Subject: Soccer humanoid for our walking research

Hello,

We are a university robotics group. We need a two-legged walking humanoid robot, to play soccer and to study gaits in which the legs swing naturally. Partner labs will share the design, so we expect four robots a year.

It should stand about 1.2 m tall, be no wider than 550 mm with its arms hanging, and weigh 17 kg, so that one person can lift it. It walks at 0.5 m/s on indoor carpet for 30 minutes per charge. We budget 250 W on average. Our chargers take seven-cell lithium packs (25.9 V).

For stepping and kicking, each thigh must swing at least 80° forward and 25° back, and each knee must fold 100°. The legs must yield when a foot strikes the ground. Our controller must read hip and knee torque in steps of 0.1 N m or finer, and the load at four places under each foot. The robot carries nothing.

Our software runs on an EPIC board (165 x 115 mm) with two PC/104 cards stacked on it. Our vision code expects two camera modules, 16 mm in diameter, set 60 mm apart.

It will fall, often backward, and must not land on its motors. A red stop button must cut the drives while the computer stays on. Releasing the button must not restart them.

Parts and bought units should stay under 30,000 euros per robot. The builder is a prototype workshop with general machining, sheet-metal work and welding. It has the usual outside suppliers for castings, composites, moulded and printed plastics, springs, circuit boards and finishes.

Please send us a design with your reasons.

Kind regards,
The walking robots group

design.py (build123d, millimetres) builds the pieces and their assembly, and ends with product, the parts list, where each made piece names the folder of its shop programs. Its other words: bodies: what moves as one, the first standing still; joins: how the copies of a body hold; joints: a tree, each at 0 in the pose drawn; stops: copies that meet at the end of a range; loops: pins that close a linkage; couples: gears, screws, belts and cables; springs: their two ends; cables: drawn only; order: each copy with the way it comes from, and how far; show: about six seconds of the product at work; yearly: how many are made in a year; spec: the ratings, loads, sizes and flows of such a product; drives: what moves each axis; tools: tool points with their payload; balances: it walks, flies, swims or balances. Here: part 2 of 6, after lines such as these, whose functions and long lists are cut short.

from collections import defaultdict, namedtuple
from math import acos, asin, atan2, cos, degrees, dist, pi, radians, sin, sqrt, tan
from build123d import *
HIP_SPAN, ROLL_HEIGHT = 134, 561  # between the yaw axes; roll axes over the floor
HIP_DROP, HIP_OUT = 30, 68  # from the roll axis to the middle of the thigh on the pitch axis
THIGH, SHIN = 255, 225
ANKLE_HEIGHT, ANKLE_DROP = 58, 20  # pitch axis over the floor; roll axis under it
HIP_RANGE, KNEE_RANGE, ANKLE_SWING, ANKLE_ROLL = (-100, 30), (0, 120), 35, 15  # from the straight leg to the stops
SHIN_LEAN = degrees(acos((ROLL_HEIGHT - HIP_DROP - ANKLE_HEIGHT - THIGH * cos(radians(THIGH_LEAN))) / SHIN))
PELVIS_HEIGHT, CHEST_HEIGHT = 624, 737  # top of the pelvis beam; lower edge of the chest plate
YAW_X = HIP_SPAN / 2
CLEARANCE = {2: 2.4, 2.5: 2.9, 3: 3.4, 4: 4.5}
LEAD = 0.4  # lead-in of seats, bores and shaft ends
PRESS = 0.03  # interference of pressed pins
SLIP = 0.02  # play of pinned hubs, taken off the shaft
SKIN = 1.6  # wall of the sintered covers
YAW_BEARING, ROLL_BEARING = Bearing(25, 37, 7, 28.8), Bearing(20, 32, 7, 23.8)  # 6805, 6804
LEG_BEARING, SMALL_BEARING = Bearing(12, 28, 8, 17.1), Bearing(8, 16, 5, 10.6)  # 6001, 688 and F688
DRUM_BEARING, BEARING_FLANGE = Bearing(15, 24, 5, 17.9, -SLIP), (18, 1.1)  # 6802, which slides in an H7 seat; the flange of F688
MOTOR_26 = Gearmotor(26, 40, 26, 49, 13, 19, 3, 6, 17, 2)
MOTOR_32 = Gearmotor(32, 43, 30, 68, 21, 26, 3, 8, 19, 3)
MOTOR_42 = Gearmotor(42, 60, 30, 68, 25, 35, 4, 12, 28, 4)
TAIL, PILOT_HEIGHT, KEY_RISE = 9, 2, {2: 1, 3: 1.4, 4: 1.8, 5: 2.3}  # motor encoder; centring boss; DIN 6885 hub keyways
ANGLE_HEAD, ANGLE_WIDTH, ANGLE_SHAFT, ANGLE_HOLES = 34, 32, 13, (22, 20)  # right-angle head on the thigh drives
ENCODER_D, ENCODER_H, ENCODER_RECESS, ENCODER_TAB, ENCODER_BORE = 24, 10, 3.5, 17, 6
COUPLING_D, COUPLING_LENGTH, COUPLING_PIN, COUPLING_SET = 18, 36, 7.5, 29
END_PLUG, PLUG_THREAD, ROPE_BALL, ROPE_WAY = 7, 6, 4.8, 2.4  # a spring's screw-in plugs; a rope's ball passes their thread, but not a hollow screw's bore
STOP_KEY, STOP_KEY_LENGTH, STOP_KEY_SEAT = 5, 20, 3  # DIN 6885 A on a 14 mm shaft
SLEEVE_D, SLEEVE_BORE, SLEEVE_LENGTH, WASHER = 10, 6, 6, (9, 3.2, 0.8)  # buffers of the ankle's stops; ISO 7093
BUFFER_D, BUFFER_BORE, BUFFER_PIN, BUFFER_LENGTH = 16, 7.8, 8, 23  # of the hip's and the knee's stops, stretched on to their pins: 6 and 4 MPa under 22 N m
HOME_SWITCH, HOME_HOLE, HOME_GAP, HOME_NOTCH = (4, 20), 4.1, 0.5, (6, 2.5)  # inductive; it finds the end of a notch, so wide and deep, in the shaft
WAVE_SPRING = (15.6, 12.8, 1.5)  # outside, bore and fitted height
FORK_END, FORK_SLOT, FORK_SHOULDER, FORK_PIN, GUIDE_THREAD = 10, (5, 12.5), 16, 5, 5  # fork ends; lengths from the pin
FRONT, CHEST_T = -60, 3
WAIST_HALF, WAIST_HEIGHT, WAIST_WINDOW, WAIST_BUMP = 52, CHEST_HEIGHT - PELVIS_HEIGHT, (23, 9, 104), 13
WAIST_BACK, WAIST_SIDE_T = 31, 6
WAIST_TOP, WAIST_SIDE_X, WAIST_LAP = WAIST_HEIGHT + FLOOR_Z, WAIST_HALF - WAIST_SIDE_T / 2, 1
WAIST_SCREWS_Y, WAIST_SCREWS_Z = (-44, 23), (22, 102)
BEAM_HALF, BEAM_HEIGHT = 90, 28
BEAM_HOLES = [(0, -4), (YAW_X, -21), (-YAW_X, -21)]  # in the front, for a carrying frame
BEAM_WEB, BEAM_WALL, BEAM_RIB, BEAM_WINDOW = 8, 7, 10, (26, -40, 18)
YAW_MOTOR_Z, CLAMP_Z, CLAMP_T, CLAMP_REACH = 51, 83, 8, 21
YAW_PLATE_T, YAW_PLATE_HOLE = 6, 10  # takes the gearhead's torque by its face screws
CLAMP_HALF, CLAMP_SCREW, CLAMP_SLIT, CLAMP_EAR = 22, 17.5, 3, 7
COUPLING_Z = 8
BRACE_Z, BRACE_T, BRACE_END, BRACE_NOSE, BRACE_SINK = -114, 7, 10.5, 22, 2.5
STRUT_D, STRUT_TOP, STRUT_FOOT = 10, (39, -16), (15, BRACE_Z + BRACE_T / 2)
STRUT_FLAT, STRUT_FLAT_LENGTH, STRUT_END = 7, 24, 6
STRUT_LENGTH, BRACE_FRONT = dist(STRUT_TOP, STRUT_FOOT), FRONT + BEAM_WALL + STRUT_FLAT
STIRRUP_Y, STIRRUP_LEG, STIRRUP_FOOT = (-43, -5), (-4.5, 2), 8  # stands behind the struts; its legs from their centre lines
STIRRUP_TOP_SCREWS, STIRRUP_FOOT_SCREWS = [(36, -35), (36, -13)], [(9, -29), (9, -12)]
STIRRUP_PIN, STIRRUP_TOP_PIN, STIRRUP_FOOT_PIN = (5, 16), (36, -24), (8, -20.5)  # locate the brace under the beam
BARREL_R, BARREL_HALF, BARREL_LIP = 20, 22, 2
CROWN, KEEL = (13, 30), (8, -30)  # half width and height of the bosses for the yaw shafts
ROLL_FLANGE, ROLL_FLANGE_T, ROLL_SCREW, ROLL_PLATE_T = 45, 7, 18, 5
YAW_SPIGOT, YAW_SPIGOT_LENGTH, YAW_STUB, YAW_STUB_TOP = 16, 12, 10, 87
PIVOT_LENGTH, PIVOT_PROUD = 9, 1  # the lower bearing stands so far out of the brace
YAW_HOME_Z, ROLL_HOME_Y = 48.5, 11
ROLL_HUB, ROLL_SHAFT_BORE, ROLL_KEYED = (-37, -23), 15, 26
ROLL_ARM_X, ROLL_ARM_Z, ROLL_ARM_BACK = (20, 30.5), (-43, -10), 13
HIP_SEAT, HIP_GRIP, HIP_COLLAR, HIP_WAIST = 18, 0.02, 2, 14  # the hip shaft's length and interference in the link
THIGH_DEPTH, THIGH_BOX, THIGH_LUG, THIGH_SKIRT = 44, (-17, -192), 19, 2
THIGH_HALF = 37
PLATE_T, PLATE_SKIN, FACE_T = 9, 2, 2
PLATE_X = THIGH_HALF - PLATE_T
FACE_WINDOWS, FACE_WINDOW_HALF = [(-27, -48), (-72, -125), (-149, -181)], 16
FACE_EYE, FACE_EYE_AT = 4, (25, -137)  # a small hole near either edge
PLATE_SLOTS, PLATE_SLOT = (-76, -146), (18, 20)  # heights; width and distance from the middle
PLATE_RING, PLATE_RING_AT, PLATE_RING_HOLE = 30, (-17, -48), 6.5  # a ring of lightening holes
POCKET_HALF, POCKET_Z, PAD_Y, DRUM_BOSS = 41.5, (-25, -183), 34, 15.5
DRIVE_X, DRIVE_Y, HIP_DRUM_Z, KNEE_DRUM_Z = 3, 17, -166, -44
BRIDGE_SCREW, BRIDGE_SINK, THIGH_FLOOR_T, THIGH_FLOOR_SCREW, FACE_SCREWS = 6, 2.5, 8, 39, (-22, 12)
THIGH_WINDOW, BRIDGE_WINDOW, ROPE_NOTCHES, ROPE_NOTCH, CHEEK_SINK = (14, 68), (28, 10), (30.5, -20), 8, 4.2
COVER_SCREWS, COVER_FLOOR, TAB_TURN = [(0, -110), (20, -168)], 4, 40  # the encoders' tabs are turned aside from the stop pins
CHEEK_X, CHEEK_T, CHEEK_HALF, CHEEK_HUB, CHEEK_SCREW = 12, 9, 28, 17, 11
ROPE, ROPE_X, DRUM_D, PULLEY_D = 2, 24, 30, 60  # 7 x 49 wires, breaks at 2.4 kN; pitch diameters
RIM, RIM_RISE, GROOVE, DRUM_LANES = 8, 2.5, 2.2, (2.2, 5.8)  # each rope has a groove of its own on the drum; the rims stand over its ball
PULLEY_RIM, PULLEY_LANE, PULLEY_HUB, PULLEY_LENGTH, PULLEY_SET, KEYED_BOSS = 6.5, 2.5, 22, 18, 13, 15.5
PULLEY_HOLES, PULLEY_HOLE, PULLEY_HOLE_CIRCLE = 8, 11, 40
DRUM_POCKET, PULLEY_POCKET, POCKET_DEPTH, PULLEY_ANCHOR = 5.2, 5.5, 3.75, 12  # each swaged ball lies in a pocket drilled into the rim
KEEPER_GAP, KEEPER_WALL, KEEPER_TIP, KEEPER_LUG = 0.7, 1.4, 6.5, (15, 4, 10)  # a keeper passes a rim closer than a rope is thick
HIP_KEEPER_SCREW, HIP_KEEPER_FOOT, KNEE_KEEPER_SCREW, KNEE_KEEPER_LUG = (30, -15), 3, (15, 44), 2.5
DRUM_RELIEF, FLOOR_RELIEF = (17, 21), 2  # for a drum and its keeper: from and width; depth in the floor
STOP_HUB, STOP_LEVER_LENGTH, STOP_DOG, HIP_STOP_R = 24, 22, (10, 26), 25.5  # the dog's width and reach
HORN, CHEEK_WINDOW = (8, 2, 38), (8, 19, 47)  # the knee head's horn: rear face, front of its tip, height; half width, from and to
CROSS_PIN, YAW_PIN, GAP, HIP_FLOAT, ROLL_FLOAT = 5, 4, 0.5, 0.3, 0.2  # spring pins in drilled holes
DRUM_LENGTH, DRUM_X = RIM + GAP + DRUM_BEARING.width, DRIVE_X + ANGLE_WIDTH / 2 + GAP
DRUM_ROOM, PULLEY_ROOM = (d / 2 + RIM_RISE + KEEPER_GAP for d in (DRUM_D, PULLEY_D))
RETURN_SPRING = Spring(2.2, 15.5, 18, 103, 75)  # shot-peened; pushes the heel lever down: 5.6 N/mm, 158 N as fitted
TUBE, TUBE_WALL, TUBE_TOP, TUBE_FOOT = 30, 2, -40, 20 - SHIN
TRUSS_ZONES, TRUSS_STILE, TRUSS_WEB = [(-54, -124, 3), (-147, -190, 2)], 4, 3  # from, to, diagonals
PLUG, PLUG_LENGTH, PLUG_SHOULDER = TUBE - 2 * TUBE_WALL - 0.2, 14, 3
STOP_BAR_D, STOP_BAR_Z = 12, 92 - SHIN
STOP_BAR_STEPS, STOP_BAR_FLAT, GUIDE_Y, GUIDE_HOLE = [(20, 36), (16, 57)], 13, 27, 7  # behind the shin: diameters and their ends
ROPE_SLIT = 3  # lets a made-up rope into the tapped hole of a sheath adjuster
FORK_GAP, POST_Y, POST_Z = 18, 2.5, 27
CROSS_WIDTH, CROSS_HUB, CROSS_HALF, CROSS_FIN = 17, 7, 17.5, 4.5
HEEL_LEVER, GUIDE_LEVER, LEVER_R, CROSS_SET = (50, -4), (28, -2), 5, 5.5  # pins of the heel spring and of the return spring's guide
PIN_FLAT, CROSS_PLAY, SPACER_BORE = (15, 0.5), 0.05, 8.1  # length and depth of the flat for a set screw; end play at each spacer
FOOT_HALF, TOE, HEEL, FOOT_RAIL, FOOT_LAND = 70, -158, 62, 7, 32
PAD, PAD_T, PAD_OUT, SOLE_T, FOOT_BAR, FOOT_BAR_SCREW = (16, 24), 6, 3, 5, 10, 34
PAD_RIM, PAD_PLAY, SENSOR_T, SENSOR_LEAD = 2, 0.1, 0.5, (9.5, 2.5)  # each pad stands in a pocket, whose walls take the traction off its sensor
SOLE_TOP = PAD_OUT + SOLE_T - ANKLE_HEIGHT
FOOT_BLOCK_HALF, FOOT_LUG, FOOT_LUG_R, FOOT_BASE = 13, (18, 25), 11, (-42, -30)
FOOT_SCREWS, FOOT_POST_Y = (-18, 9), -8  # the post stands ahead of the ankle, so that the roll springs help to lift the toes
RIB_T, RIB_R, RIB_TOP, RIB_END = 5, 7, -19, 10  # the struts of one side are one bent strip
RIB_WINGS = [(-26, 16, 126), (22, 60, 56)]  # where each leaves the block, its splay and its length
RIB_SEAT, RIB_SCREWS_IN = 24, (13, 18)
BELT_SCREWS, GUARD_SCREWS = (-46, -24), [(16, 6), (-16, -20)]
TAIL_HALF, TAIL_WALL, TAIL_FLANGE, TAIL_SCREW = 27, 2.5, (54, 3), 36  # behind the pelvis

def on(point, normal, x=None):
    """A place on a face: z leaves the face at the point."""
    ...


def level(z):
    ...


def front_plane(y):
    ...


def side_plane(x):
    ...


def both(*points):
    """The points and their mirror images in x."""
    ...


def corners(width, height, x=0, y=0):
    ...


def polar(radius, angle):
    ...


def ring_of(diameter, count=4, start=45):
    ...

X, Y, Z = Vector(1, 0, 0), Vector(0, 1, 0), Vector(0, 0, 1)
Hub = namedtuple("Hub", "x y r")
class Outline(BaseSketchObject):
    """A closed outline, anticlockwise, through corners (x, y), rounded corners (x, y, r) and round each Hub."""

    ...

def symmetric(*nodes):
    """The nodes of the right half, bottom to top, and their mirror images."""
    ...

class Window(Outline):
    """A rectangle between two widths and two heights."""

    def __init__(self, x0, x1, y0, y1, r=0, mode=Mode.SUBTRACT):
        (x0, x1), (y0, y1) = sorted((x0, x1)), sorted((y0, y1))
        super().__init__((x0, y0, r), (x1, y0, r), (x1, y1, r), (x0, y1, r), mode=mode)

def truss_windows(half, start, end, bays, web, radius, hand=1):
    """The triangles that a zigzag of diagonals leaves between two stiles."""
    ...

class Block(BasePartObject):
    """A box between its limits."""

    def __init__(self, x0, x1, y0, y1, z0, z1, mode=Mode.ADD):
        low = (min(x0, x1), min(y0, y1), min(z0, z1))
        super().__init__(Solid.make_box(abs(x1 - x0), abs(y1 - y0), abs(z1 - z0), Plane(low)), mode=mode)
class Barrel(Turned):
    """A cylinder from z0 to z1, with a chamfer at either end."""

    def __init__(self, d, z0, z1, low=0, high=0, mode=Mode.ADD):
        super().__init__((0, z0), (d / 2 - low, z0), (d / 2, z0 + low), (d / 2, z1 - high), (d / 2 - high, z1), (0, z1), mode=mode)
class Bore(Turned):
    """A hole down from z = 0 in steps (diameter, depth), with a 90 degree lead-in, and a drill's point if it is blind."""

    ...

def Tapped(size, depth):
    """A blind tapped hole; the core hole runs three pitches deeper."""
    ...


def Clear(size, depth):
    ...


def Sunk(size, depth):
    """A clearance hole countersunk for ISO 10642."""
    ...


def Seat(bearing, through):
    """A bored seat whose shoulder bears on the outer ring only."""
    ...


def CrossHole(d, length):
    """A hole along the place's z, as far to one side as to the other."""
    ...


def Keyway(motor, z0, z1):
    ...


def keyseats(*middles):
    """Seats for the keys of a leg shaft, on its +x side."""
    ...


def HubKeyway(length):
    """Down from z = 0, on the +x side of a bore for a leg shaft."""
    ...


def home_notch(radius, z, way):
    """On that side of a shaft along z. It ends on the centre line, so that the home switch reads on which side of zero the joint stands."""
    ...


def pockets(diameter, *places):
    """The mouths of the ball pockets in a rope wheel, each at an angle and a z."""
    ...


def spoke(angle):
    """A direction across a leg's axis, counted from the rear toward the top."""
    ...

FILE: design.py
CLAMP_BOLT, YAW_PLATE_Z = CLAMP_REACH - 3.5, YAW_MOTOR_Z - YAW_PLATE_T / 2


def make_yaw_motor_plate():
    """Origin on the gearhead's face, x outward."""
    foot = WAIST_HALF - YAW_X
    with BuildPart() as plate:
        with BuildSketch():
            Outline((foot, -CLAMP_HALF, 1), (-3, -CLAMP_HALF, 4), Hub(0, 0, MOTOR_26.gear / 2 + 1), (-3, CLAMP_HALF, 4), (foot, CLAMP_HALF, 1))
        extrude(amount=-YAW_PLATE_T)
        Bore((MOTOR_26.pilot, PILOT_HEIGHT + GAP), (YAW_PLATE_HOLE, YAW_PLATE_T), lead=LEAD)
        with Locations(*[on((*p, -YAW_PLATE_T), -Z) for p in ring_of(MOTOR_26.circle)]):
            Sunk(3, YAW_PLATE_T)
        with Locations(*[on((foot, y, -YAW_PLATE_T / 2), -X) for y in (CLAMP_SCREW, -CLAMP_SCREW)]):
            Tapped(4, 8)
    return plate.part


def make_pelvis_beam():
    boss, back, wall = BEAM_HALF - YAW_X, WAIST_BACK + CHEST_T, FRONT + BEAM_WALL
    with BuildPart() as beam:
        with BuildSketch():
            Outline(*symmetric((BEAM_HALF, FRONT, 2), (BEAM_HALF, back, boss)))
            Window(-BEAM_WINDOW[0], BEAM_WINDOW[0], *BEAM_WINDOW[1:], 8)
        extrude(amount=-BEAM_WEB)
        with BuildSketch(level(-BEAM_WEB)) as ribs:  # front wall, and a rib to each bearing boss
            Outline(*symmetric((BEAM_HALF, FRONT, 2), (BEAM_HALF, wall)))
            with Locations(*both((YAW_X, 0))):
                Circle(boss - 1)
                Window(-BEAM_RIB / 2, BEAM_RIB / 2, wall - 1, 0, mode=Mode.ADD)
            fillet([v for v in ribs.vertices() if abs(abs(abs(v.X) - YAW_X) - BEAM_RIB / 2) < 0.01], 5.5)
        extrude(amount=BEAM_WEB - BEAM_HEIGHT)
        with Locations(*[on(p, -Z) for p in both((YAW_X, 0, -BEAM_HEIGHT))]):
            Seat(YAW_BEARING, BEAM_HEIGHT)
        with Locations(*[on(p, -Z) for y in WAIST_SCREWS_Y for p in both((WAIST_SIDE_X, y, -BEAM_WEB))]):
            Clear(4, BEAM_WEB)
        with Locations(*both(*STIRRUP_TOP_SCREWS)):
            Clear(4, BEAM_WEB)
        with Locations(*both(STIRRUP_TOP_PIN)):
            Bore((STIRRUP_PIN[0], BEAM_WEB))
        with Locations(*[on(p, Y) for p in both((YAW_X, boss, ROLL_HEIGHT + YAW_HOME_Z - PELVIS_HEIGHT))]):
            Bore((HOME_HOLE, boss))
        with Locations(*[on((x, FRONT, z), -Y) for x, z in both(STRUT_TOP)]):
            Clear(4, BEAM_WALL)
        with Locations(*[on((x, FRONT, z), -Y) for x, z in BEAM_HOLES], *[on(p, Y) for p in both((TAIL_SCREW, back, -BEAM_WEB / 2))]):
            Tapped(4, 9)
        with Locations(*[on((s * BEAM_HALF, y, -BEAM_WEB / 2), s * X) for y in BELT_SCREWS for s in (1, -1)]):
            Tapped(3, 7)
    return beam.part


PIVOT_SEAT = SMALL_BEARING.width - PIVOT_PROUD + WAVE_SPRING[2]


def make_lower_brace():
    """The lower yaw bearings slide in their seats on wave springs, which take up the hips' length and set the preload; retaining compound keeps them there."""
    with BuildPart() as brace:
        with BuildSketch():
            Outline(*symmetric((BRACE_NOSE, BRACE_FRONT, 3), Hub(YAW_X, 0, BRACE_END), (BRACE_NOSE - 4, STIRRUP_Y[1] + 1, 12)))
        extrude(amount=BRACE_T)
        with Locations(*both((YAW_X, 0, BRACE_T))):
            Bore((SMALL_BEARING.outside + SLIP, PIVOT_SEAT), (SMALL_BEARING.bore + 2, BRACE_T), lead=LEAD)  # H7
        with Locations(*[on((x, BRACE_FRONT, BRACE_T / 2), -Y) for x, _ in both(STRUT_FOOT)]):
            Tapped(4, 10)
        with Locations(*[on((*p, 0), -Z) for p in both(*STIRRUP_FOOT_SCREWS)]):
            Bore((8, BRACE_SINK), (CLEARANCE[4], BRACE_T))
        with Locations(*both((*STIRRUP_FOOT_PIN, BRACE_T))):
            Bore((STIRRUP_PIN[0], BRACE_T))
    return brace.part


def make_pelvis_stirrup():
    """Ties the lower brace to the beam against the legs' fore-and-aft loads, which the struts can't take."""
    (inner, outer), top, foot, pad = STIRRUP_LEG, -BEAM_WEB, BRACE_Z + BRACE_T, STIRRUP_TOP_SCREWS[0][0] - 6
    lean = (STRUT_TOP[0] - STRUT_FOOT[0]) / (STRUT_TOP[1] - STRUT_FOOT[1])

    def leg(z, aside):
        return STRUT_TOP[0] + lean * (z - STRUT_TOP[1]) + aside, z

    with BuildPart() as stirrup:
        with BuildSketch(front_plane(STIRRUP_Y[0])):
            Outline(*symmetric((*leg(foot, outer), 1), (*leg(top, outer), 1), (pad, top, 1), (pad, STRUT_TOP[1] + (pad - inner - STRUT_TOP[0]) / lean, 20), (*leg(foot + STIRRUP_FOOT, inner), 5.5)))
        extrude(amount=STIRRUP_Y[1] - STIRRUP_Y[0], dir=Y)
        with Locations(*[(*p, top) for p in both(*STIRRUP_TOP_SCREWS)]):
            Tapped(4, 9)
        with Locations(*[on((*p, foot), -Z) for p in both(*STIRRUP_FOOT_SCREWS)]):
            Bore((4, STIRRUP_FOOT + 6))
        with Locations(*both((*STIRRUP_TOP_PIN, top))):
            Bore((STIRRUP_PIN[0], STIRRUP_PIN[1] - BEAM_WEB + 1), point=True)
        with Locations(*[on((*p, foot), -Z) for p in both(STIRRUP_FOOT_PIN)]):
            Bore((STIRRUP_PIN[0], STIRRUP_FOOT + 6))
    return stirrup.part


def make_pelvis_strut():
    """Along x from the upper screw to the lower one, with flats at both ends."""
    with BuildPart() as strut:
        with Locations(on((0, 0, 0), X)):
            Barrel(STRUT_D, -STRUT_END, STRUT_LENGTH + STRUT_END)
        for start, length in ((-STRUT_END, STRUT_FLAT_LENGTH), (STRUT_LENGTH - STRUT_END, 2 * STRUT_END)):
            for s in (1, -1):
                Block(start, start + length, -STRUT_D, STRUT_D, s * STRUT_FLAT / 2, s * STRUT_D, mode=Mode.SUBTRACT)
        CrossHole(4, STRUT_FLAT)
        with Locations((STRUT_LENGTH, 0)):
            CrossHole(CLEARANCE[4], STRUT_FLAT)
    return strut.part


# ================================================================ Hip

YAW_SEAT_Z = PELVIS_HEIGHT - BEAM_HEIGHT - ROLL_HEIGHT
PIVOT_SEAT_Z = PELVIS_HEIGHT + BRACE_Z + BRACE_T + PIVOT_PROUD - ROLL_HEIGHT
YAW_PIN_Z, ROLL_PIN_Y, ROLL_END = CROWN[1] - YAW_SPIGOT_LENGTH / 2, sum(ROLL_HUB) / 2, BARREL_HALF + 2
ROLL_SEAT_Y, COUPLING_PIN_Z = BARREL_LIP - BARREL_HALF, PELVIS_HEIGHT + COUPLING_Z + COUPLING_PIN - ROLL_HEIGHT


def make_hip_block():
    flange = BARREL_HALF - ROLL_FLANGE_T
    with BuildPart() as block:
        with BuildSketch(front_plane(-BARREL_HALF)) as barrel:
            Circle(BARREL_R)
            Window(-CROWN[0], CROWN[0], 0, CROWN[1], 2, mode=Mode.ADD)
            Window(-KEEL[0], KEEL[0], KEEL[1], 0, 2, mode=Mode.ADD)
            fillet([v for v in barrel.vertices() if abs(dist((v.X, v.Y), (0, 0)) - BARREL_R) < 0.01 and abs(v.Y) > 1], 6)
        extrude(amount=flange + BARREL_HALF, dir=Y)
        with BuildSketch(front_plane(flange)):  # takes the motor plate
            Outline(*symmetric((KEEL[0] + 3, KEEL[1], 3), (ROLL_FLANGE / 2, -ROLL_FLANGE / 2, 5), (ROLL_FLANGE / 2, ROLL_FLANGE / 2, 5), (CROWN[0] + 2, CROWN[1], 3)))
        extrude(amount=ROLL_FLANGE_T, dir=Y)
        with Locations(on((0, BARREL_HALF, 0), Y)):
            Seat(ROLL_BEARING._replace(width=2 * BARREL_HALF - BARREL_LIP), 2 * BARREL_HALF)
        with Locations(*[on((x, BARREL_HALF, z), Y) for x, z in corners(2 * ROLL_SCREW, 2 * ROLL_SCREW)]):
            Bore((4, ROLL_FLANGE_T))
        with Locations((0, 0, CROWN[1])):
            Bore((YAW_SPIGOT, YAW_SPIGOT_LENGTH + GAP), (SMALL_BEARING.bore, CROWN[1]), lead=LEAD)
        with Locations(on((0, 0, KEEL[1]), -Z)):
            Bore((SMALL_BEARING.bore, -KEEL[1] - 1), lead=LEAD)
        with Locations(on((0, 0, YAW_PIN_Z), X)):
            CrossHole(CROSS_PIN, 2 * CROWN[0] + 2)
        with Locations(on((0, ROLL_HOME_Y, KEEL[1]), -Z)):
            Bore((HOME_HOLE, -KEEL[1]))
    return block.part


def turned_yaw_shaft():
    top = YAW_SEAT_Z + YAW_BEARING.width + 1
    with BuildPart() as shaft:
        Barrel(YAW_SPIGOT - SLIP, CROWN[1] - YAW_SPIGOT_LENGTH, CROWN[1], low=LEAD)
        Barrel(YAW_BEARING.split - 0.8, CROWN[1], YAW_SEAT_Z)
        Barrel(YAW_BEARING.bore, YAW_SEAT_Z, top, high=LEAD)  # 6805 journal
        Barrel(YAW_SPIGOT, top, YAW_STUB_TOP - 18, high=LEAD)
        Barrel(YAW_STUB, top, YAW_STUB_TOP, high=LEAD)
    return shaft.part


def make_yaw_shaft():
    with BuildPart() as shaft:
        add(turned_yaw_shaft())
        add(home_notch(YAW_SPIGOT / 2, YAW_HOME_Z, Y), mode=Mode.SUBTRACT)
        with Locations(on((0, 0, YAW_PIN_Z), X)):
            CrossHole(CROSS_PIN, YAW_SPIGOT + 1)
        with Locations(on((0, 0, COUPLING_PIN_Z), X)):
            CrossHole(YAW_PIN, YAW_STUB + 1)
    return shaft.part


def make_yaw_pivot():
    with BuildPart() as pivot:
        Barrel(SMALL_BEARING.bore, PIVOT_SEAT_Z - SMALL_BEARING.width - 1, PIVOT_SEAT_Z, low=LEAD)  # 688 journal
        Barrel(SMALL_BEARING.split - 0.6, PIVOT_SEAT_Z, KEEL[1])
        Barrel(SMALL_BEARING.bore + PRESS, KEEL[1], KEEL[1] + PIVOT_LENGTH, high=LEAD)
    return pivot.part


def turned_roll_shaft():
    with BuildPart() as shaft:
        Barrel(ROLL_BEARING.bore, ROLL_HUB[0], BARREL_HALF, low=LEAD)  # 6804 journals
        Barrel(ROLL_BEARING.split - 0.8, BARREL_HALF, ROLL_END, high=LEAD)
        with Locations((0, 0, ROLL_END)):
            Bore((MOTOR_42.shaft, ROLL_KEYED), lead=LEAD)
        with Locations(on((0, 0, ROLL_HUB[0]), -Z)):
            Bore((ROLL_SHAFT_BORE + 1, ROLL_END - ROLL_HUB[0] - ROLL_KEYED), lead=LEAD)
    return shaft.part


def make_roll_shaft():
    """Along z, which points back; keyed to the gearhead's shaft."""
    with BuildPart() as shaft:
        add(turned_roll_shaft())
        Keyway(MOTOR_42, ROLL_END - ROLL_KEYED, ROLL_END)
        add(home_notch(ROLL_BEARING.bore / 2, ROLL_HOME_Y, -X), mode=Mode.SUBTRACT)
        with Locations(on((0, 0, ROLL_PIN_Y), X)):
            CrossHole(CROSS_PIN, ROLL_BEARING.bore + 1)
    return shaft.part


ROLL_SPACER = 2 * BARREL_HALF - BARREL_LIP - 2 * ROLL_BEARING.width


def make_roll_spacer():
    with BuildPart() as spacer:
        Barrel(ROLL_BEARING.outside - 0.1, 0, ROLL_SPACER, LEAD, LEAD)
        Barrel(ROLL_BEARING.outside - 4, 0, ROLL_SPACER, mode=Mode.SUBTRACT)
        with Locations(on((ROLL_BEARING.outside / 2, 0, ROLL_HOME_Y - ROLL_SEAT_Y - ROLL_BEARING.width), X)):
            Bore((HOME_SWITCH[0] + 1, ROLL_BEARING.outside / 2))
    return spacer.part


def make_roll_motor_plate():
    with BuildPart() as plate:
        with BuildSketch():
            RectangleRounded(ROLL_FLANGE + 1, ROLL_FLANGE + 1, 5)
        extrude(amount=-ROLL_PLATE_T)
        Bore((MOTOR_42.pilot, ROLL_PLATE_T))
        with Locations(*ring_of(MOTOR_42.circle)):
            Sunk(4, ROLL_PLATE_T)
        with Locations(*corners(2 * ROLL_SCREW, 2 * ROLL_SCREW)):
            Clear(4, ROLL_PLATE_T)
    return plate.part


HIP_KEY, KNEE_KEY = 90 + sum(HIP_RANGE) / 2, 270 - sum(KNEE_RANGE) / 2  # in the link and in the shin: halfway through its range, each key points away from the thigh
LINK_END = HIP_OUT - PLATE_X


def make_left_roll_link():
    """Its spigot carries the thigh's inner bearing and lengthens the seat of the hip shaft."""
    (inner, outer), (foot, top) = ROLL_ARM_X, ROLL_ARM_Z
    heel = [(inner, foot + 6), (inner + 4, foot), (outer, foot)]  # the bevel passes the lower brace
    with BuildPart() as link:
        with BuildSketch(front_plane(ROLL_HUB[0])):
            Outline((*heel[0], 8), *heel[1:], (outer, top + 6, 8), Hub(0, 0, BARREL_R), (0, -BARREL_R - 2, 8))
        extrude(amount=ROLL_HUB[1] - ROLL_HUB[0], dir=Y)
        with BuildSketch(front_plane(ROLL_HUB[1])):
            Outline(*heel, (outer, top, 1), (inner, top, 1))
        extrude(amount=ROLL_ARM_BACK - ROLL_HUB[1], dir=Y)
        with Locations(on((0, 0, 0), Y)):
            Barrel(ROLL_BEARING.split - 0.3, ROLL_HUB[1], ROLL_SEAT_Y - ROLL_FLOAT)  # stands off the inner ring, so that the pin alone places the link
        with Locations(on((0, ROLL_SEAT_Y - ROLL_FLOAT, 0), Y)):
            Bore((ROLL_BEARING.bore, ROLL_SEAT_Y - ROLL_HUB[0]), lead=LEAD)
        with Locations((0, ROLL_PIN_Y, 0)):
            CrossHole(CROSS_PIN, 2 * BARREL_R + 8)
        with Locations(on((LINK_END, 0, -HIP_DROP), X, spoke(HIP_KEY))):
            Barrel(ROLL_BEARING.split - 0.3, outer - LINK_END, -ROLL_BEARING.width)  # bears on the inner ring
            Barrel(ROLL_BEARING.bore, -ROLL_BEARING.width, 0)  # 6804 journal
            Bore((LEG_BEARING.bore, LINK_END - inner), lead=LEAD)
            HubKeyway(LINK_END - inner)
        with Locations(on(((inner + outer) / 2, ROLL_ARM_BACK, -HIP_DROP), Y)):
            Bore((4, ROLL_ARM_BACK))
    return link.part


def mirrored(part):
    with BuildPart() as other:
        mirror(part, Plane.YZ)
    return other.part


def make_right_roll_link():
    return mirrored(make_left_roll_link())


# ================================================================ Thigh

HIP_FACE, KNEE_FACE = ROPE_X + PULLEY_LANE, PULLEY_LANE - ROPE_X  # of the pulleys: the side toward the bearing
HIP_BOSS, KNEE_BOSS = PLATE_X - HIP_FACE - HIP_FLOAT, -CHEEK_X - LEG_BEARING.width - KNEE_FACE
HIP_KEYS, KNEE_KEYS = (-PLATE_X - HIP_SEAT / 2, HIP_FACE - PULLEY_LENGTH / 2), (KNEE_FACE - PULLEY_LENGTH / 2, 0)
STOP_LEVER_X = HIP_COLLAR - PLATE_X
HIP_STOP_TURN = (HIP_RANGE[1] - HIP_RANGE[0]) / 2 + degrees(asin((STOP_DOG[0] + BUFFER_D) / 2 / HIP_STOP_R))
HIP_STOPS = both(tuple(polar(HIP_STOP_R, HIP_STOP_TURN - 90))[:2])  # the dog meets the rear one with the leg forward
KNEE_STOP_Y = HORN[0] + BUFFER_D / 2  # one buffer: the horn meets it with the leg straight, the neck with the knee folded
KNEE_STOP_Z = ((PLUG + BUFFER_D) / 2 - KNEE_STOP_Y * cos(radians(KNEE_RANGE[1]))) / sin(radians(KNEE_RANGE[1]))


def turned_joint_shaft(start, face):
    """Along z, from the pulley's hub to the encoder on that face."""
    with BuildPart() as shaft:
        Barrel(LEG_BEARING.bore, start, face + ENCODER_RECESS - GAP, high=LEAD)  # 6001 journals
        Barrel(ENCODER_BORE - 2 * SLIP, face, face + ENCODER_H - 1.5, high=LEAD)
    return shaft.part


def turned_hip_shaft():
    with BuildPart() as shaft:
        add(turned_joint_shaft(HIP_FACE - PULLEY_LENGTH, THIGH_HALF))
        Barrel(HIP_WAIST, -PLATE_X, HIP_FACE - PULLEY_LENGTH)
        Barrel(ROLL_BEARING.split - 0.8, -PLATE_X, HIP_COLLAR - PLATE_X, high=LEAD)  # shuts the inner ring in on the link's spigot
        Barrel(LEG_BEARING.bore + HIP_GRIP, -PLATE_X - HIP_SEAT, -PLATE_X, low=LEAD)
    return shaft.part


def turned_knee_shaft():
    """Pulley, bearings and knee head are stacked against its head, and so set the cheeks' distance."""
    start = KNEE_FACE - PULLEY_LENGTH
    with BuildPart() as shaft:
        add(turned_joint_shaft(start, CHEEK_X + CHEEK_T))
        Barrel(LEG_BEARING.bore + 4, start - 2, start, low=LEAD)
    return shaft.part


def make_hip_shaft():
    with BuildPart() as shaft:
        add(turned_hip_shaft())
        add(keyseats(*HIP_KEYS), mode=Mode.SUBTRACT)
        with BuildSketch(side_plane(HIP_WAIST / 2 - STOP_KEY_SEAT)):
            with Locations((0, STOP_LEVER_X + STOP_LEVER_LENGTH / 2)):
                SlotOverall(STOP_KEY_LENGTH, STOP_KEY, rotation=90)
        extrude(amount=STOP_KEY, dir=X, mode=Mode.SUBTRACT)
    return shaft.part


def make_knee_shaft():
    with BuildPart() as shaft:
        add(turned_knee_shaft())
        add(keyseats(*KNEE_KEYS), mode=Mode.SUBTRACT)
    return shaft.part


def make_hip_stop_lever():
    """Keyed to the hip shaft against its collar; the dog at -x runs between the two buffers on the inner plate."""
    width, reach = STOP_DOG
    with BuildPart() as lever:
        with BuildSketch() as outline:
            Circle(STOP_HUB / 2)
            Window(-reach, 0, -width / 2, width / 2, 2, mode=Mode.ADD)
            fillet([v for v in outline.vertices() if abs(abs(v.Y) - width / 2) < 0.01 and v.X > -STOP_HUB / 2], 5.5)
        extrude(amount=STOP_LEVER_LENGTH)
        with Locations((0, 0, STOP_LEVER_LENGTH)):
            Bore((HIP_WAIST, STOP_LEVER_LENGTH), lead=LEAD)
        Block(0, HIP_WAIST / 2 + KEY_RISE[STOP_KEY], -STOP_KEY / 2, STOP_KEY / 2, 0, STOP_LEVER_LENGTH, mode=Mode.SUBTRACT)
        with Locations(on((0, STOP_HUB / 2, STOP_LEVER_LENGTH / 2), Y)):
            Bore((4, STOP_HUB / 2))
    return lever.part

def turned_pulley(boss):
    with BuildPart() as pulley:
        Barrel(PULLEY_D + 2 * RIM_RISE, 0, PULLEY_LANE - GROOVE / 2, low=LEAD)
        Barrel(PULLEY_D - ROPE, 0, PULLEY_RIM)
        Barrel(PULLEY_D + 2 * RIM_RISE, PULLEY_LANE + GROOVE / 2, PULLEY_RIM, high=LEAD)
        Barrel(PULLEY_HUB, PULLEY_RIM, PULLEY_LENGTH, high=LEAD)
        Barrel(KEYED_BOSS, -boss, 0)  # meets the inner ring only
        with Locations((0, 0, PULLEY_LENGTH)):
            Bore((LEG_BEARING.bore, PULLEY_LENGTH + boss), lead=LEAD)
    return pulley.part


PULLEY_POCKETS = pockets(PULLEY_D, (PULLEY_ANCHOR, PULLEY_LANE), (-PULLEY_ANCHOR, PULLEY_LANE))


def make_pulley(boss):
    """The two ropes leave their pockets at +x in opposite ways."""
    with BuildPart() as pulley:
        add(turned_pulley(boss))
        with Locations(*PULLEY_POCKETS):
            Bore((PULLEY_POCKET, POCKET_DEPTH), point=True)
        with Locations(*[(*p, PULLEY_RIM) for p in ring_of(PULLEY_HOLE_CIRCLE, PULLEY_HOLES, 0)]):
            Bore((PULLEY_HOLE, PULLEY_RIM))
        with Locations((0, 0, PULLEY_LENGTH)):
            HubKeyway(PULLEY_LENGTH + boss)
        with Locations(on((PULLEY_HUB / 2, 0, PULLEY_SET), X)):
            Bore((3, PULLEY_HUB / 2))
    return pulley.part


def make_joint_pulley():
    return make_pulley(HIP_BOSS)


def make_knee_pulley():
    return make_pulley(KNEE_BOSS)


def turned_drum():
    with BuildPart() as drum:
        Barrel(DRUM_D + 2 * RIM_RISE, 0, RIM)
        for z in DRUM_LANES:
            Barrel(DRUM_D + 2 * RIM_RISE, z - GROOVE / 2, z + GROOVE / 2, mode=Mode.SUBTRACT)
        Barrel(DRUM_D - ROPE, 0, RIM)
        Barrel(DRUM_BEARING.split - 0.4, RIM, RIM + GAP)  # bears on the inner ring
        Barrel(DRUM_BEARING.bore, RIM, DRUM_LENGTH, high=LEAD)  # 6802 journal
        with Locations((0, 0, DRUM_LENGTH)):
            Bore((MOTOR_32.shaft, DRUM_LENGTH), lead=LEAD)
    return drum.part


DRUM_POCKETS = pockets(DRUM_D, *zip((90, -90), DRUM_LANES))


def make_rope_drum():
    """Each rope winds less than one turn in its own groove, from a pocket of its own."""
    with BuildPart() as drum:
        add(turned_drum())
        with Locations(*DRUM_POCKETS):
            Bore((DRUM_POCKET, POCKET_DEPTH), point=True)
        Keyway(MOTOR_32, 0, DRUM_LENGTH)
        with Locations(on((-DRUM_D / 2 - RIM_RISE, 0, RIM / 2), -X)):
            Bore((3, DRUM_D / 2 + RIM_RISE))
    return drum.part


KEEPER_SCREWS = both((ANGLE_HOLES[0] / 2, -ANGLE_HEAD / 2 - KEEPER_LUG[1], (ANGLE_HOLES[1] - ANGLE_WIDTH) / 2 - GAP))


def make_drum_keeper():
    """Rings a thigh drum, so that no rope or ball can leave it. It is screwed to the gearhead's free side, and the bridge shuts it at +y."""
    (half, thick, length), side, far = KEEPER_LUG, -ANGLE_HEAD / 2, DRUM_D
    with BuildPart() as keeper:
        with BuildSketch():
            Circle(DRUM_ROOM + KEEPER_WALL)
            Window(-thick, thick, side - thick, 0, 1, mode=Mode.ADD)
            Circle(DRUM_ROOM, mode=Mode.SUBTRACT)
            Window(-far, far, DRUM_ROOM, far)
            Window(-KEEPER_TIP, KEEPER_TIP, 0, far)
        extrude(amount=RIM)
        for s in (1, -1):  # the ropes leave through these, on whichever side the pulley lies
            Block(s * thick, s * (DRUM_D / 2 - 1), -far, 0, 0, RIM / 2, mode=Mode.SUBTRACT)
        Block(-far, far, DRUM_D / 2 - ROPE, far, RIM / 2, RIM, mode=Mode.SUBTRACT)
        Block(-half, half, side - thick, side, -GAP - length, -GAP)
        Block(-thick, thick, side - thick, -DRUM_ROOM, -GAP, 0)
        with Locations(*[on(p, -Y) for p in KEEPER_SCREWS]):
            Clear(4, thick)
    return keeper.part


PULLEY_KEEPER = PULLEY_ROOM + SKIN


def make_hip_rope_keeper():
    """Arches over the hip pulley, and stands on the outer plate's shoulders; z points inward from that plate."""
    (screw, foot), length = HIP_KEEPER_SCREW, PLATE_X - HIP_FACE + PULLEY_RIM
    with BuildPart() as keeper:
        with BuildSketch(level(GAP)):
            for radius, mode in ((PULLEY_KEEPER, Mode.ADD), (PULLEY_ROOM, Mode.SUBTRACT)):
                Outline((radius, foot), Hub(0, 0, radius), (-radius, foot), mode=mode)
        extrude(amount=length)
        with BuildSketch(level(GAP)):
            Outline((screw - 3.5, foot), (PULLEY_KEEPER, foot), (PULLEY_KEEPER, 0), (PULLEY_ROOM, 0), (PULLEY_ROOM, foot + HIP_KEEPER_FOOT), (screw - 3.5, foot + HIP_KEEPER_FOOT))
            mirror(about=Plane.YZ)
        extrude(amount=-GAP - PLATE_T)
        with Locations(*[on(p, Y) for p in both((screw, foot + HIP_KEEPER_FOOT, -PLATE_T / 2))]):
            Clear(3, HIP_KEEPER_FOOT)
    return keeper.part


def make_knee_rope_keeper():
    """A cup over the knee pulley, on the inner cheek at z = 0; the ropes leave through two notches in its edge."""
    (x, y), depth = KNEE_KEEPER_SCREW, PULLEY_RIM + 2 * GAP
    with BuildPart() as keeper:
        with BuildSketch():
            Window(-x - 4, x + 4, 0, y + 4, 4, mode=Mode.ADD)
        extrude(amount=KNEE_KEEPER_LUG)
        Barrel(2 * PULLEY_KEEPER, 0, depth + KEEPER_WALL, high=LEAD)
        with Locations(on((0, 0, 0), -Z)):
            Bore((2 * PULLEY_ROOM, depth), (PULLEY_D - ROPE, depth + KEEPER_WALL))
        for s in (1, -1):
            Block(s * (PULLEY_D / 2 - 3 * ROPE), s * (PULLEY_D / 2 + ROPE), 0, y, 0, GAP + PULLEY_LANE + ROPE, mode=Mode.SUBTRACT)
        with Locations(*both((x, y, KNEE_KEEPER_LUG))):
            Clear(3, KNEE_KEEPER_LUG)
    return keeper.part


BRIDGE_Y = (PAD_Y + THIGH_DEPTH) / 2
BRIDGES = [(-1, HIP_DRUM_Z), (1, KNEE_DRUM_Z)]  # front or back, and height
THIGH_FLOOR_Z = THIGH_BOX[1] + THIGH_FLOOR_T / 2
PLATE_SCREWS = [(s * BRIDGE_Y, z + k * BRIDGE_SCREW) for s, z in BRIDGES for k in (1, -1)] + both((THIGH_FLOOR_SCREW, THIGH_FLOOR_Z))


def make_thigh_plate(s, z):
    """On the +x side of a thigh, with its pocket and bearing seats open toward x = 0. It carries the far end of the front (s = -1, the outer plate) or rear drum, at height z."""
    top, foot = THIGH_BOX[0], THIGH_BOX[1] - THIGH_SKIRT
    (near, far), (_, other) = POCKET_Z[::s], BRIDGES[s < 0]
    pocket = [(-POCKET_HALF, other + s * (ANGLE_HEAD / 2 + 1)), (-PAD_Y, other + s * (ANGLE_HEAD / 2 - 6)), (-PAD_Y, far), (POCKET_HALF, far),
              (POCKET_HALF, z - s * DRUM_BOSS), (DRIVE_Y - DRUM_BOSS, z - s * DRUM_BOSS), (DRIVE_Y - DRUM_BOSS, near), (-POCKET_HALF, near)]
    (screw, seat), (ear, height) = HIP_KEEPER_SCREW, (v + BUFFER_PIN for v in HIP_STOPS[0])
    shoulder = [(screw + 8, seat, 6), (THIGH_LUG + 3, seat, 5.5)] if s < 0 else [(ear - 1, height, BUFFER_PIN), (THIGH_LUG - 2, height, 5.5)]  # for the keeper; for the stops' pins
    half = [(THIGH_DEPTH, foot, 2), (THIGH_DEPTH, top, 2), *shoulder]
    with BuildPart() as plate:
        with BuildSketch(side_plane(0)):
            Outline(*half, Hub(0, 0, THIGH_LUG), *[(-y, *rest) for y, *rest in reversed(half)])
            for k in (1, -1):
                Window(k * (PLATE_SLOT[1] - PLATE_SLOT[0] / 2), k * (PLATE_SLOT[1] + PLATE_SLOT[0] / 2), *PLATE_SLOTS, 6)
        extrude(amount=PLATE_T, dir=X)
        with BuildSketch(side_plane(0)):  # room for the springs to travel
            Outline(*[(s * y, height, 5.5) for y, height in pocket])
        extrude(amount=PLATE_T - PLATE_SKIN, dir=X, mode=Mode.SUBTRACT)
        with Locations(on((0, 0, 0), -X)):
            Seat(LEG_BEARING if s < 0 else ROLL_BEARING, PLATE_T)
        with Locations(on((0, s * DRIVE_Y, z), -X)):
            Seat(DRUM_BEARING, PLATE_T)
        with Locations(*[on((PLATE_T, PLATE_RING_AT[0] + a, PLATE_RING_AT[1] + b), X) for a, b in ring_of(PLATE_RING, 6, 0)]):
            Bore((PLATE_RING_HOLE, PLATE_T))
        with Locations(*[on((PLATE_T, *p), X) for p in PLATE_SCREWS]):
            Sunk(4, PLATE_T)
        with Locations(*[on((PLATE_T, *p), X) for p in COVER_SCREWS]):
            Bore((2.5, PLATE_T))
        if s < 0:
            with Locations(on(X * PLATE_T + spoke(TAB_TURN - 90) * ENCODER_TAB, X)):
                Tapped(2, 5)
            with Locations(*[(PLATE_T / 2, *p) for p in both(HIP_KEEPER_SCREW)]):
                Tapped(3, 6)
        else:
            with Locations(*[on((0, *p), -X) for p in HIP_STOPS]):
                Bore((BUFFER_PIN, PLATE_T), lead=LEAD)
        with Locations(*[on((PLATE_T / 2, k * THIGH_DEPTH, FACE_SCREWS[0]), k * Y) for k in (1, -1)]):
            Tapped(3, 6)
    return plate.part


def make_left_outer_thigh_plate():
    return make_thigh_plate(*BRIDGES[0])


def make_right_inner_thigh_plate():
    return make_thigh_plate(*BRIDGES[1])


def make_right_outer_thigh_plate():
    return mirrored(make_left_outer_thigh_plate())


def make_left_inner_thigh_plate():
    return mirrored(make_right_inner_thigh_plate())


FACE_HOLES = both((PLATE_X + PLATE_T / 2, FACE_SCREWS[0]), (FACE_SCREWS[1], THIGH_FLOOR_Z))


def make_thigh_face():
    with BuildPart() as face:
        with BuildSketch():
            Window(-THIGH_HALF, THIGH_HALF, THIGH_BOX[0], THIGH_BOX[1] - THIGH_SKIRT, 1, mode=Mode.ADD)
            for top, foot in FACE_WINDOWS:
                Window(-FACE_WINDOW_HALF, FACE_WINDOW_HALF, foot, top, 4)
        extrude(amount=-FACE_T)
        with Locations(*FACE_HOLES):
            Clear(3, FACE_T)
        with Locations(*both(FACE_EYE_AT)):
            Bore((FACE_EYE, FACE_T))
    return face.part


def make_drive_bridge():
    """Spans the thigh along x and carries one right-angle gearmotor on z = 0; its screws have play, so that the drum settles in its bearing."""
    thick = THIGH_DEPTH - PAD_Y
    with BuildPart() as bridge:
        with BuildSketch():
            Rectangle(2 * PLATE_X, ANGLE_HEAD)
            SlotOverall(*BRIDGE_WINDOW, mode=Mode.SUBTRACT)
        extrude(amount=thick)
        with BuildSketch():
            Window(DRUM_RELIEF[0], 2 * PLATE_X, -DRUM_RELIEF[1] / 2, DRUM_RELIEF[1] / 2, 3.5, mode=Mode.ADD)
        extrude(amount=DRUM_ROOM - ANGLE_HEAD / 2, mode=Mode.SUBTRACT)
        with Locations(*[(x, y, thick) for x, y in corners(*ANGLE_HOLES[::-1], DRIVE_X)]):
            Bore((8.2, BRIDGE_SINK), (CLEARANCE[4], thick))
        with Locations(*[on((s * PLATE_X, k * BRIDGE_SCREW, thick / 2), s * X) for s in (1, -1) for k in (1, -1)]):
            Tapped(4, 8)
    return bridge.part


def make_thigh_floor():
    """The cheeks' screws have play, so that the cheeks stay where the knee's bearings put them."""
    with BuildPart() as floor:
        with BuildSketch():
            Rectangle(2 * PLATE_X, 2 * THIGH_DEPTH)
            RectangleRounded(*THIGH_WINDOW, 5, mode=Mode.SUBTRACT)
            with Locations(*both(*[(PLATE_X, y) for y in ROPE_NOTCHES])):
                SlotCenterToCenter(2 * (PLATE_X - ROPE_X), ROPE_NOTCH, mode=Mode.SUBTRACT)
        extrude(amount=THIGH_FLOOR_T)
        with BuildSketch(level(THIGH_FLOOR_T)):  # under the hip's drum, in either leg
            Window(DRUM_RELIEF[0], 2 * PLATE_X, -DRIVE_Y - DRUM_RELIEF[1] / 2, DRUM_RELIEF[1] / 2 - DRIVE_Y, 3, mode=Mode.ADD)
            mirror(about=Plane.YZ)
        extrude(amount=-FLOOR_RELIEF, mode=Mode.SUBTRACT)
        with Locations(*[(x, y, THIGH_FLOOR_T) for x, y in corners(2 * CHEEK_X + CHEEK_T, 2 * CHEEK_SCREW)]):
            Bore((8, CHEEK_SINK), (CLEARANCE[4], THIGH_FLOOR_T))
        with Locations(*[on((s * PLATE_X, y, THIGH_FLOOR_T / 2), s * X) for s in (1, -1) for y in (THIGH_FLOOR_SCREW, -THIGH_FLOOR_SCREW)]):
            Tapped(4, 8)
        with Locations(*[on((x, s * THIGH_DEPTH, THIGH_FLOOR_T / 2), s * Y) for s in (1, -1) for x in (FACE_SCREWS[1], -FACE_SCREWS[1])]):
            Tapped(3, 6)
    return floor.part


CHEEK_RISE = THIGH + THIGH_BOX[1]


def make_knee_cheek():
    """Origin on the knee axis, x up; the bearing seat opens at z = 0, toward the shin. The inner cheek takes the rope keeper, the outer one the encoder, and their rear holes the stop's pin."""
    half, low, high = CHEEK_WINDOW
    with BuildPart() as cheek:
        with BuildSketch():
            Outline((CHEEK_RISE, -CHEEK_HALF, 1), (CHEEK_RISE, CHEEK_HALF, 1), Hub(0, 0, CHEEK_HUB))
            Window(low, high, -half, half, 4)
        extrude(amount=CHEEK_T)
        with Locations(on((0, 0, 0), -Z)):
            Seat(LEG_BEARING, CHEEK_T)
        with Locations(polar(ENCODER_TAB, TAB_TURN) + Z * CHEEK_T):
            Tapped(2, 5)
        with Locations(*[(KNEE_STOP_Z, y, CHEEK_T) for y in (KNEE_STOP_Y, -KNEE_STOP_Y)]):
            Bore((BUFFER_PIN, CHEEK_T))
        with Locations(*[(x, y, CHEEK_T) for y, x in both(KNEE_KEEPER_SCREW)]):
            Bore((3, CHEEK_T))
        with Locations(*[on((CHEEK_RISE, y, CHEEK_T / 2), X) for y in (CHEEK_SCREW, -CHEEK_SCREW)]):
            Tapped(4, 10)
    return cheek.part


# ================================================================ Shin, ankle and foot

KNEE_SCREW_Z = TUBE_TOP - PLUG_LENGTH / 2


def make_knee_head():
    foot, (rear, front, top) = TUBE_TOP - PLUG_LENGTH, HORN
    with BuildPart() as head:
        with BuildSketch(side_plane(0)) as outline:
            Outline((PLUG / 2, foot, 1), Hub(0, 0, PLUG / 2), (-PLUG / 2, foot, 1))
            Outline((rear, 0), (rear, top, 1.5), (front, top, 1.5), (-2 * front, 0))
            fillet([v for v in outline.vertices() if 1 < v.Y < PLUG / 2], 5.5)
        extrude(amount=TUBE / 2, both=True)
        for s in (1, -1):
            Block(s * (CHEEK_X - GAP), s * TUBE, -TUBE, TUBE, TUBE_TOP + PLUG_SHOULDER, top, mode=Mode.SUBTRACT)
            Block(s * PLUG / 2, s * TUBE, -TUBE, TUBE, foot, TUBE_TOP, mode=Mode.SUBTRACT)
        with Locations(on((0, 0, 0), X)):
            Barrel(KEYED_BOSS, -CHEEK_X, CHEEK_X)  # bears on the inner rings
        with Locations(on((CHEEK_X, 0, 0), X, spoke(KNEE_KEY))):
            Bore((LEG_BEARING.bore, 2 * CHEEK_X), lead=LEAD)
            HubKeyway(2 * CHEEK_X)
        with Locations(on((0, 0, -PLUG + 2), X)):
            CrossHole(14, TUBE)
        with Locations(on((0, 0, KNEE_SCREW_Z), X)):
            CrossHole(4, TUBE)
        with Locations(on(spoke(KNEE_KEY) * -PLUG / 2, -spoke(KNEE_KEY))):  # set screw
            Bore((4, PLUG / 2))
    return head.part


def make_shin_tube(hand):
    with BuildPart() as tube:
        with BuildSketch(level(TUBE_TOP)):
            Rectangle(TUBE, TUBE)
            Rectangle(TUBE - 2 * TUBE_WALL, TUBE - 2 * TUBE_WALL, mode=Mode.SUBTRACT)
        extrude(amount=TUBE_FOOT - TUBE_TOP)
        for plane, start in ((front_plane(0), hand), (side_plane(0), 1)):
            with BuildSketch(plane):
                for k, zone in enumerate(TRUSS_ZONES):
                    for triangle in truss_windows(TUBE / 2 - TRUSS_STILE, *zone, TRUSS_WEB, 1.7, start * (-1) ** k):
                        Outline(*triangle)
            extrude(amount=TUBE, both=True, mode=Mode.SUBTRACT)
        with Locations(on((0, 0, KNEE_SCREW_Z), X), on((0, POST_Y, POST_Z - SHIN), X)):
            CrossHole(CLEARANCE[4], TUBE)
        with Locations(on((0, 0, STOP_BAR_Z), Y)):
            CrossHole(STOP_BAR_D, TUBE)
    return tube.part


def make_left_shin_tube():
    return make_shin_tube(-1)


def make_right_shin_tube():
    return make_shin_tube(1)


def turned_sheath_stop():
    with BuildPart() as bar:
        Barrel(STOP_BAR_D + PRESS, -TUBE / 2 - 1.5, TUBE / 2, low=LEAD)
        for d, end in STOP_BAR_STEPS:
            Barrel(d, TUBE / 2, end, high=LEAD)
    return bar.part


def make_sheath_stop():
    """Along z, which points back: pressed into the shin up to its shoulder, it holds the end of the ankle's sheath, seats the return spring and stops its guide."""
    with BuildPart() as bar:
        add(turned_sheath_stop())
        for s in (1, -1):
            Block(s * STOP_BAR_FLAT / 2, s * TUBE, -TUBE, TUBE, TUBE / 2, STOP_BAR_STEPS[-1][1], mode=Mode.SUBTRACT)
        for d, z in ((GUIDE_HOLE, GUIDE_Y), (6, HEEL_LEVER[0])):
            with Locations(on((0, 0, z), X)):
                CrossHole(d, STOP_BAR_FLAT)
        Block(-TUBE, TUBE, -ROPE_SLIT / 2, ROPE_SLIT / 2, HEEL_LEVER[0], STOP_BAR_STEPS[-1][1], mode=Mode.SUBTRACT)
    return bar.part


def reach(lever, y, angle):
    """From a pin of the heel lever to the sheath stop's hole at y, with the toes so many degrees down from square to the shin."""
    return (Vector(0, y, SHIN + STOP_BAR_Z) - Vector(0, *lever).rotate(Axis.X, angle)).length


GUIDE_SEAT = round(reach(GUIDE_LEVER, GUIDE_Y, -SHIN_LEAN) - STOP_BAR_FLAT / 2 - RETURN_SPRING.fitted, 1)
GUIDE_STEP, GUIDE_TOP = (round(reach(GUIDE_LEVER, GUIDE_Y, s * ANKLE_SWING) - s * (STOP_BAR_FLAT / 2 + SLEEVE_LENGTH), 1) for s in (1, -1))


def make_spring_guide():
    """Along z from its pin on the heel lever. It slides through the sheath stop, which it meets with a buffer at either end of the ankle's swing."""
    with BuildPart() as guide:
        Barrel(RETURN_SPRING.outer, FORK_SHOULDER, GUIDE_SEAT, low=LEAD)
        Barrel(SLEEVE_D, GUIDE_SEAT, GUIDE_STEP, high=LEAD)
        Barrel(SLEEVE_BORE, GUIDE_STEP, GUIDE_TOP, high=LEAD)
        with Locations(on((0, 0, FORK_SHOULDER), -Z)):
            Tapped(GUIDE_THREAD, END_PLUG + 2)
        with Locations((0, 0, GUIDE_TOP)):
            Tapped(3, 8)
    return guide.part


def make_ankle_fork():
    shoulder = SHIN + TUBE_FOOT
    top = shoulder + PLUG_LENGTH
    with BuildPart() as fork:
        with BuildSketch(side_plane(0)):
            Outline((PLUG / 2, top, 1), (-PLUG / 2, top, 1), Hub(0, 0, PLUG / 2))
        extrude(amount=TUBE / 2, both=True)
        for s in (1, -1):
            Block(s * PLUG / 2, s * TUBE, -TUBE, TUBE, shoulder, top, mode=Mode.SUBTRACT)
        with BuildSketch(front_plane(0)):
            Window(-FORK_GAP / 2, FORK_GAP / 2, -TUBE, shoulder - PLUG_SHOULDER, 5.5, mode=Mode.ADD)
        extrude(amount=TUBE, both=True, mode=Mode.SUBTRACT)
        with Locations(on((TUBE / 2, 0, 0), X)):
            Bore((SMALL_BEARING.outside, TUBE), lead=LEAD)  # F688 seats, reamed in line
        with Locations(on((0, POST_Y, POST_Z), X)):
            CrossHole(4, TUBE)
        with Locations(*[on((s * TUBE / 2, 0, ENCODER_TAB), s * X) for s in (1, -1)]):
            Tapped(2, 5)
    return fork.part


def make_ankle_cross():
    foot, top = -ANKLE_DROP - CROSS_HUB, CROSS_HUB - ANKLE_DROP
    with BuildPart() as cross:
        with BuildSketch(side_plane(0)):
            Outline((CROSS_HALF, foot, 1), (CROSS_HALF, top, 1), (CROSS_HUB, top, 3.5), Hub(0, 0, CROSS_HUB), (-CROSS_HUB, top, 3.5), (-CROSS_HALF, top, 1), (-CROSS_HALF, foot, 1))
        extrude(amount=CROSS_WIDTH / 2, both=True)
        with BuildSketch(side_plane(0)):  # heel lever
            Outline((0, -LEVER_R), Hub(*HEEL_LEVER, LEVER_R), (0, CROSS_HUB - 0.2))
        extrude(amount=CROSS_FIN / 2, both=True)
        fillet([e for e in cross.edges().filter_by(Axis.X) if abs(e.center().Y - CROSS_HUB) < 0.01 and -CROSS_HUB < e.center().Z < -1], 3.3)
        with Locations(*[on((0, *p), X) for p in (HEEL_LEVER, GUIDE_LEVER)]):
            CrossHole(FORK_PIN, CROSS_FIN)
        with Locations(on((CROSS_WIDTH / 2, 0, 0), X)):
            Bore((SMALL_BEARING.bore, CROSS_WIDTH), lead=LEAD)
        with Locations(on((0, -CROSS_HALF, -ANKLE_DROP), -Y)):
            Bore((SMALL_BEARING.bore, 2 * CROSS_HALF), lead=LEAD)
        with Locations(on((CROSS_SET, -CROSS_HUB, 0), -Y), on((CROSS_WIDTH / 2, 0, -ANKLE_DROP), X)):  # set screws
            Bore((3, CROSS_HUB))
    return cross.part


CIRCLIP_GROOVE, CIRCLIP_T = (7.6, 0.9), 0.8  # DIN 471 8 x 0.8


def turned_ankle_pin(half, tip):
    """Along z, between the faces of two flanged bearings: a head at one, a circlip at the other."""
    face = half + BEARING_FLANGE[1]
    with BuildPart() as pin:
        Barrel(SMALL_BEARING.split - 0.6, -face - 1.5, -face, low=LEAD)
        Barrel(SMALL_BEARING.bore, -face, face)
        Barrel(CIRCLIP_GROOVE[0], face, face + CIRCLIP_GROOVE[1])
        Barrel(SMALL_BEARING.bore, face + CIRCLIP_GROOVE[1], half + ENCODER_RECESS - 0.2, high=LEAD)
        if tip:
            Barrel(ENCODER_BORE - 2 * SLIP, face, half + ENCODER_H - 1.5, high=LEAD)
    return pin.part


def make_ankle_pin(half, tip):
    """The cross's set screw bears on the flat at +x."""
    (length, depth), radius = PIN_FLAT, SMALL_BEARING.bore / 2
    with BuildPart() as pin:
        add(turned_ankle_pin(half, tip))
        Block(radius - depth, radius, -radius, radius, -length / 2, length / 2, mode=Mode.SUBTRACT)
    return pin.part


def make_ankle_pitch_pin():
    return make_ankle_pin(TUBE / 2, True)


def make_ankle_roll_pin():
    return make_ankle_pin(FOOT_LUG[1], False)


PITCH_RING, ROLL_RING = (half + BEARING_FLANGE[1] - SMALL_BEARING.width for half in (TUBE / 2, FOOT_LUG[1]))  # the bearings' inner faces


def make_ankle_spacer(room):
    """Stands between the cross and an inner ring, and takes the foot's loads along that pin."""
    with BuildPart() as spacer:
        Barrel(SMALL_BEARING.split - 0.2, 0, room - CROSS_PLAY)
        Barrel(SPACER_BORE, 0, room, mode=Mode.SUBTRACT)
    return spacer.part


def make_ankle_pitch_spacer():
    return make_ankle_spacer(PITCH_RING - CROSS_WIDTH / 2)


def make_ankle_roll_spacer():
    return make_ankle_spacer(ROLL_RING - CROSS_HALF)


FOOT_SCREW_Z = sum(FOOT_BASE) / 2


def make_foot_block():
    with BuildPart() as block:
        with BuildSketch(front_plane(0)):
            Outline(*symmetric((FOOT_BLOCK_HALF, FOOT_BASE[0], 1), (FOOT_BLOCK_HALF, -ANKLE_DROP - 4, 5), Hub(0, -ANKLE_DROP, FOOT_LUG_R)))
        extrude(amount=FOOT_LUG[1], both=True)
        with BuildSketch(side_plane(0)):
            Window(-FOOT_LUG[0], FOOT_LUG[0], FOOT_BASE[1], 0, 0, mode=Mode.ADD)
        extrude(amount=TUBE, both=True, mode=Mode.SUBTRACT)
        with Locations(on((0, -FOOT_LUG[1], -ANKLE_DROP), -Y)):
            Bore((SMALL_BEARING.outside, 2 * FOOT_LUG[1]), lead=LEAD)  # F688 seats, reamed in line
        with Locations(*[on((0, y, FOOT_SCREW_Z), X) for y in (*FOOT_SCREWS, FOOT_POST_Y)]):
            CrossHole(4, TUBE)
    return block.part


def wing_plane(root, splay):
    """On the inner face of a strut: x runs from the foot block to the corner of the foot, y up."""
    way = Vector(sin(radians(splay)), cos(radians(splay)) * (1 if root > 0 else -1))
    return Plane(origin=(FOOT_BLOCK_HALF, root, 0), x_dir=way, z_dir=way.cross(Z))


def wing_point(wing, along, out):
    plane = wing_plane(*wing[:2])
    return tuple(plane.from_local_coords((along, 0, out if wing[0] > 0 else -out)))[:2]


RIB_SCREWS = [wing_point(wing, wing[2] - short, RIB_T / 2) for wing, short in zip(RIB_WINGS, RIB_SCREWS_IN)]


def make_left_foot_struts():
    """The toe strut and the heel strut on the +x side of either foot."""
    toe, heel = RIB_WINGS
    outer = [(FOOT_BLOCK_HALF + RIB_T, root - RIB_T * tan(radians(splay / 2)) * (1 if root > 0 else -1), RIB_R) for root, splay, _ in RIB_WINGS]
    with BuildPart() as struts:
        with BuildSketch(level(SOLE_TOP)):
            Outline(wing_point(toe, toe[2], 0), wing_point(toe, toe[2], RIB_T), *outer, wing_point(heel, heel[2], RIB_T), wing_point(heel, heel[2], 0),
                    (FOOT_BLOCK_HALF, heel[0], RIB_R + RIB_T), (FOOT_BLOCK_HALF, toe[0], RIB_R + RIB_T))
        extrude(amount=RIB_TOP - SOLE_TOP, dir=Z)
        Block(0, TUBE, toe[0] - 2, heel[0] + 1, SOLE_TOP, FOOT_BASE[0], mode=Mode.SUBTRACT)
        for root, splay, length in RIB_WINGS:
            with BuildSketch(wing_plane(root, splay)):
                Outline((10, RIB_TOP), (length, SOLE_TOP + RIB_END), (length, RIB_TOP))
                Outline((-4, SOLE_TOP), (length - RIB_SEAT, SOLE_TOP), (10, FOOT_BASE[0]), (-4, FOOT_BASE[0]))
            extrude(amount=RIB_T + 1, both=True, mode=Mode.SUBTRACT)
        with Locations(*[on((FOOT_BLOCK_HALF + RIB_T, y, FOOT_SCREW_Z), X) for y in FOOT_SCREWS]):
            Sunk(4, RIB_T)
        with Locations(on((FOOT_BLOCK_HALF + RIB_T, FOOT_POST_Y, FOOT_SCREW_Z), X)):
            Clear(4, RIB_T)
        with Locations(*[on((*p, SOLE_TOP), -Z) for p in RIB_SCREWS]):
            Tapped(3, 6)
    return struts.part


def make_right_foot_struts():
    return mirrored(make_left_foot_struts())


BAR_Y = (TOE + FOOT_BAR / 2, HEEL - FOOT_BAR / 2)
SOLE_SCREWS = both(*RIB_SCREWS, *[(FOOT_BAR_SCREW, y) for y in BAR_Y])
PAD_PLACES = both(*[(FOOT_HALF - PAD_RIM - PAD[0] / 2, y) for y in (TOE + PAD_RIM + PAD[1] / 2, HEEL - PAD_RIM - PAD[1] / 2)])
LEAD_HOLES = [(x, y - SENSOR_LEAD[0] * (1 if y > 0 else -1)) for x, y in PAD_PLACES]
SENSOR_TOP = PAD_T + SENSOR_T - ANKLE_HEIGHT
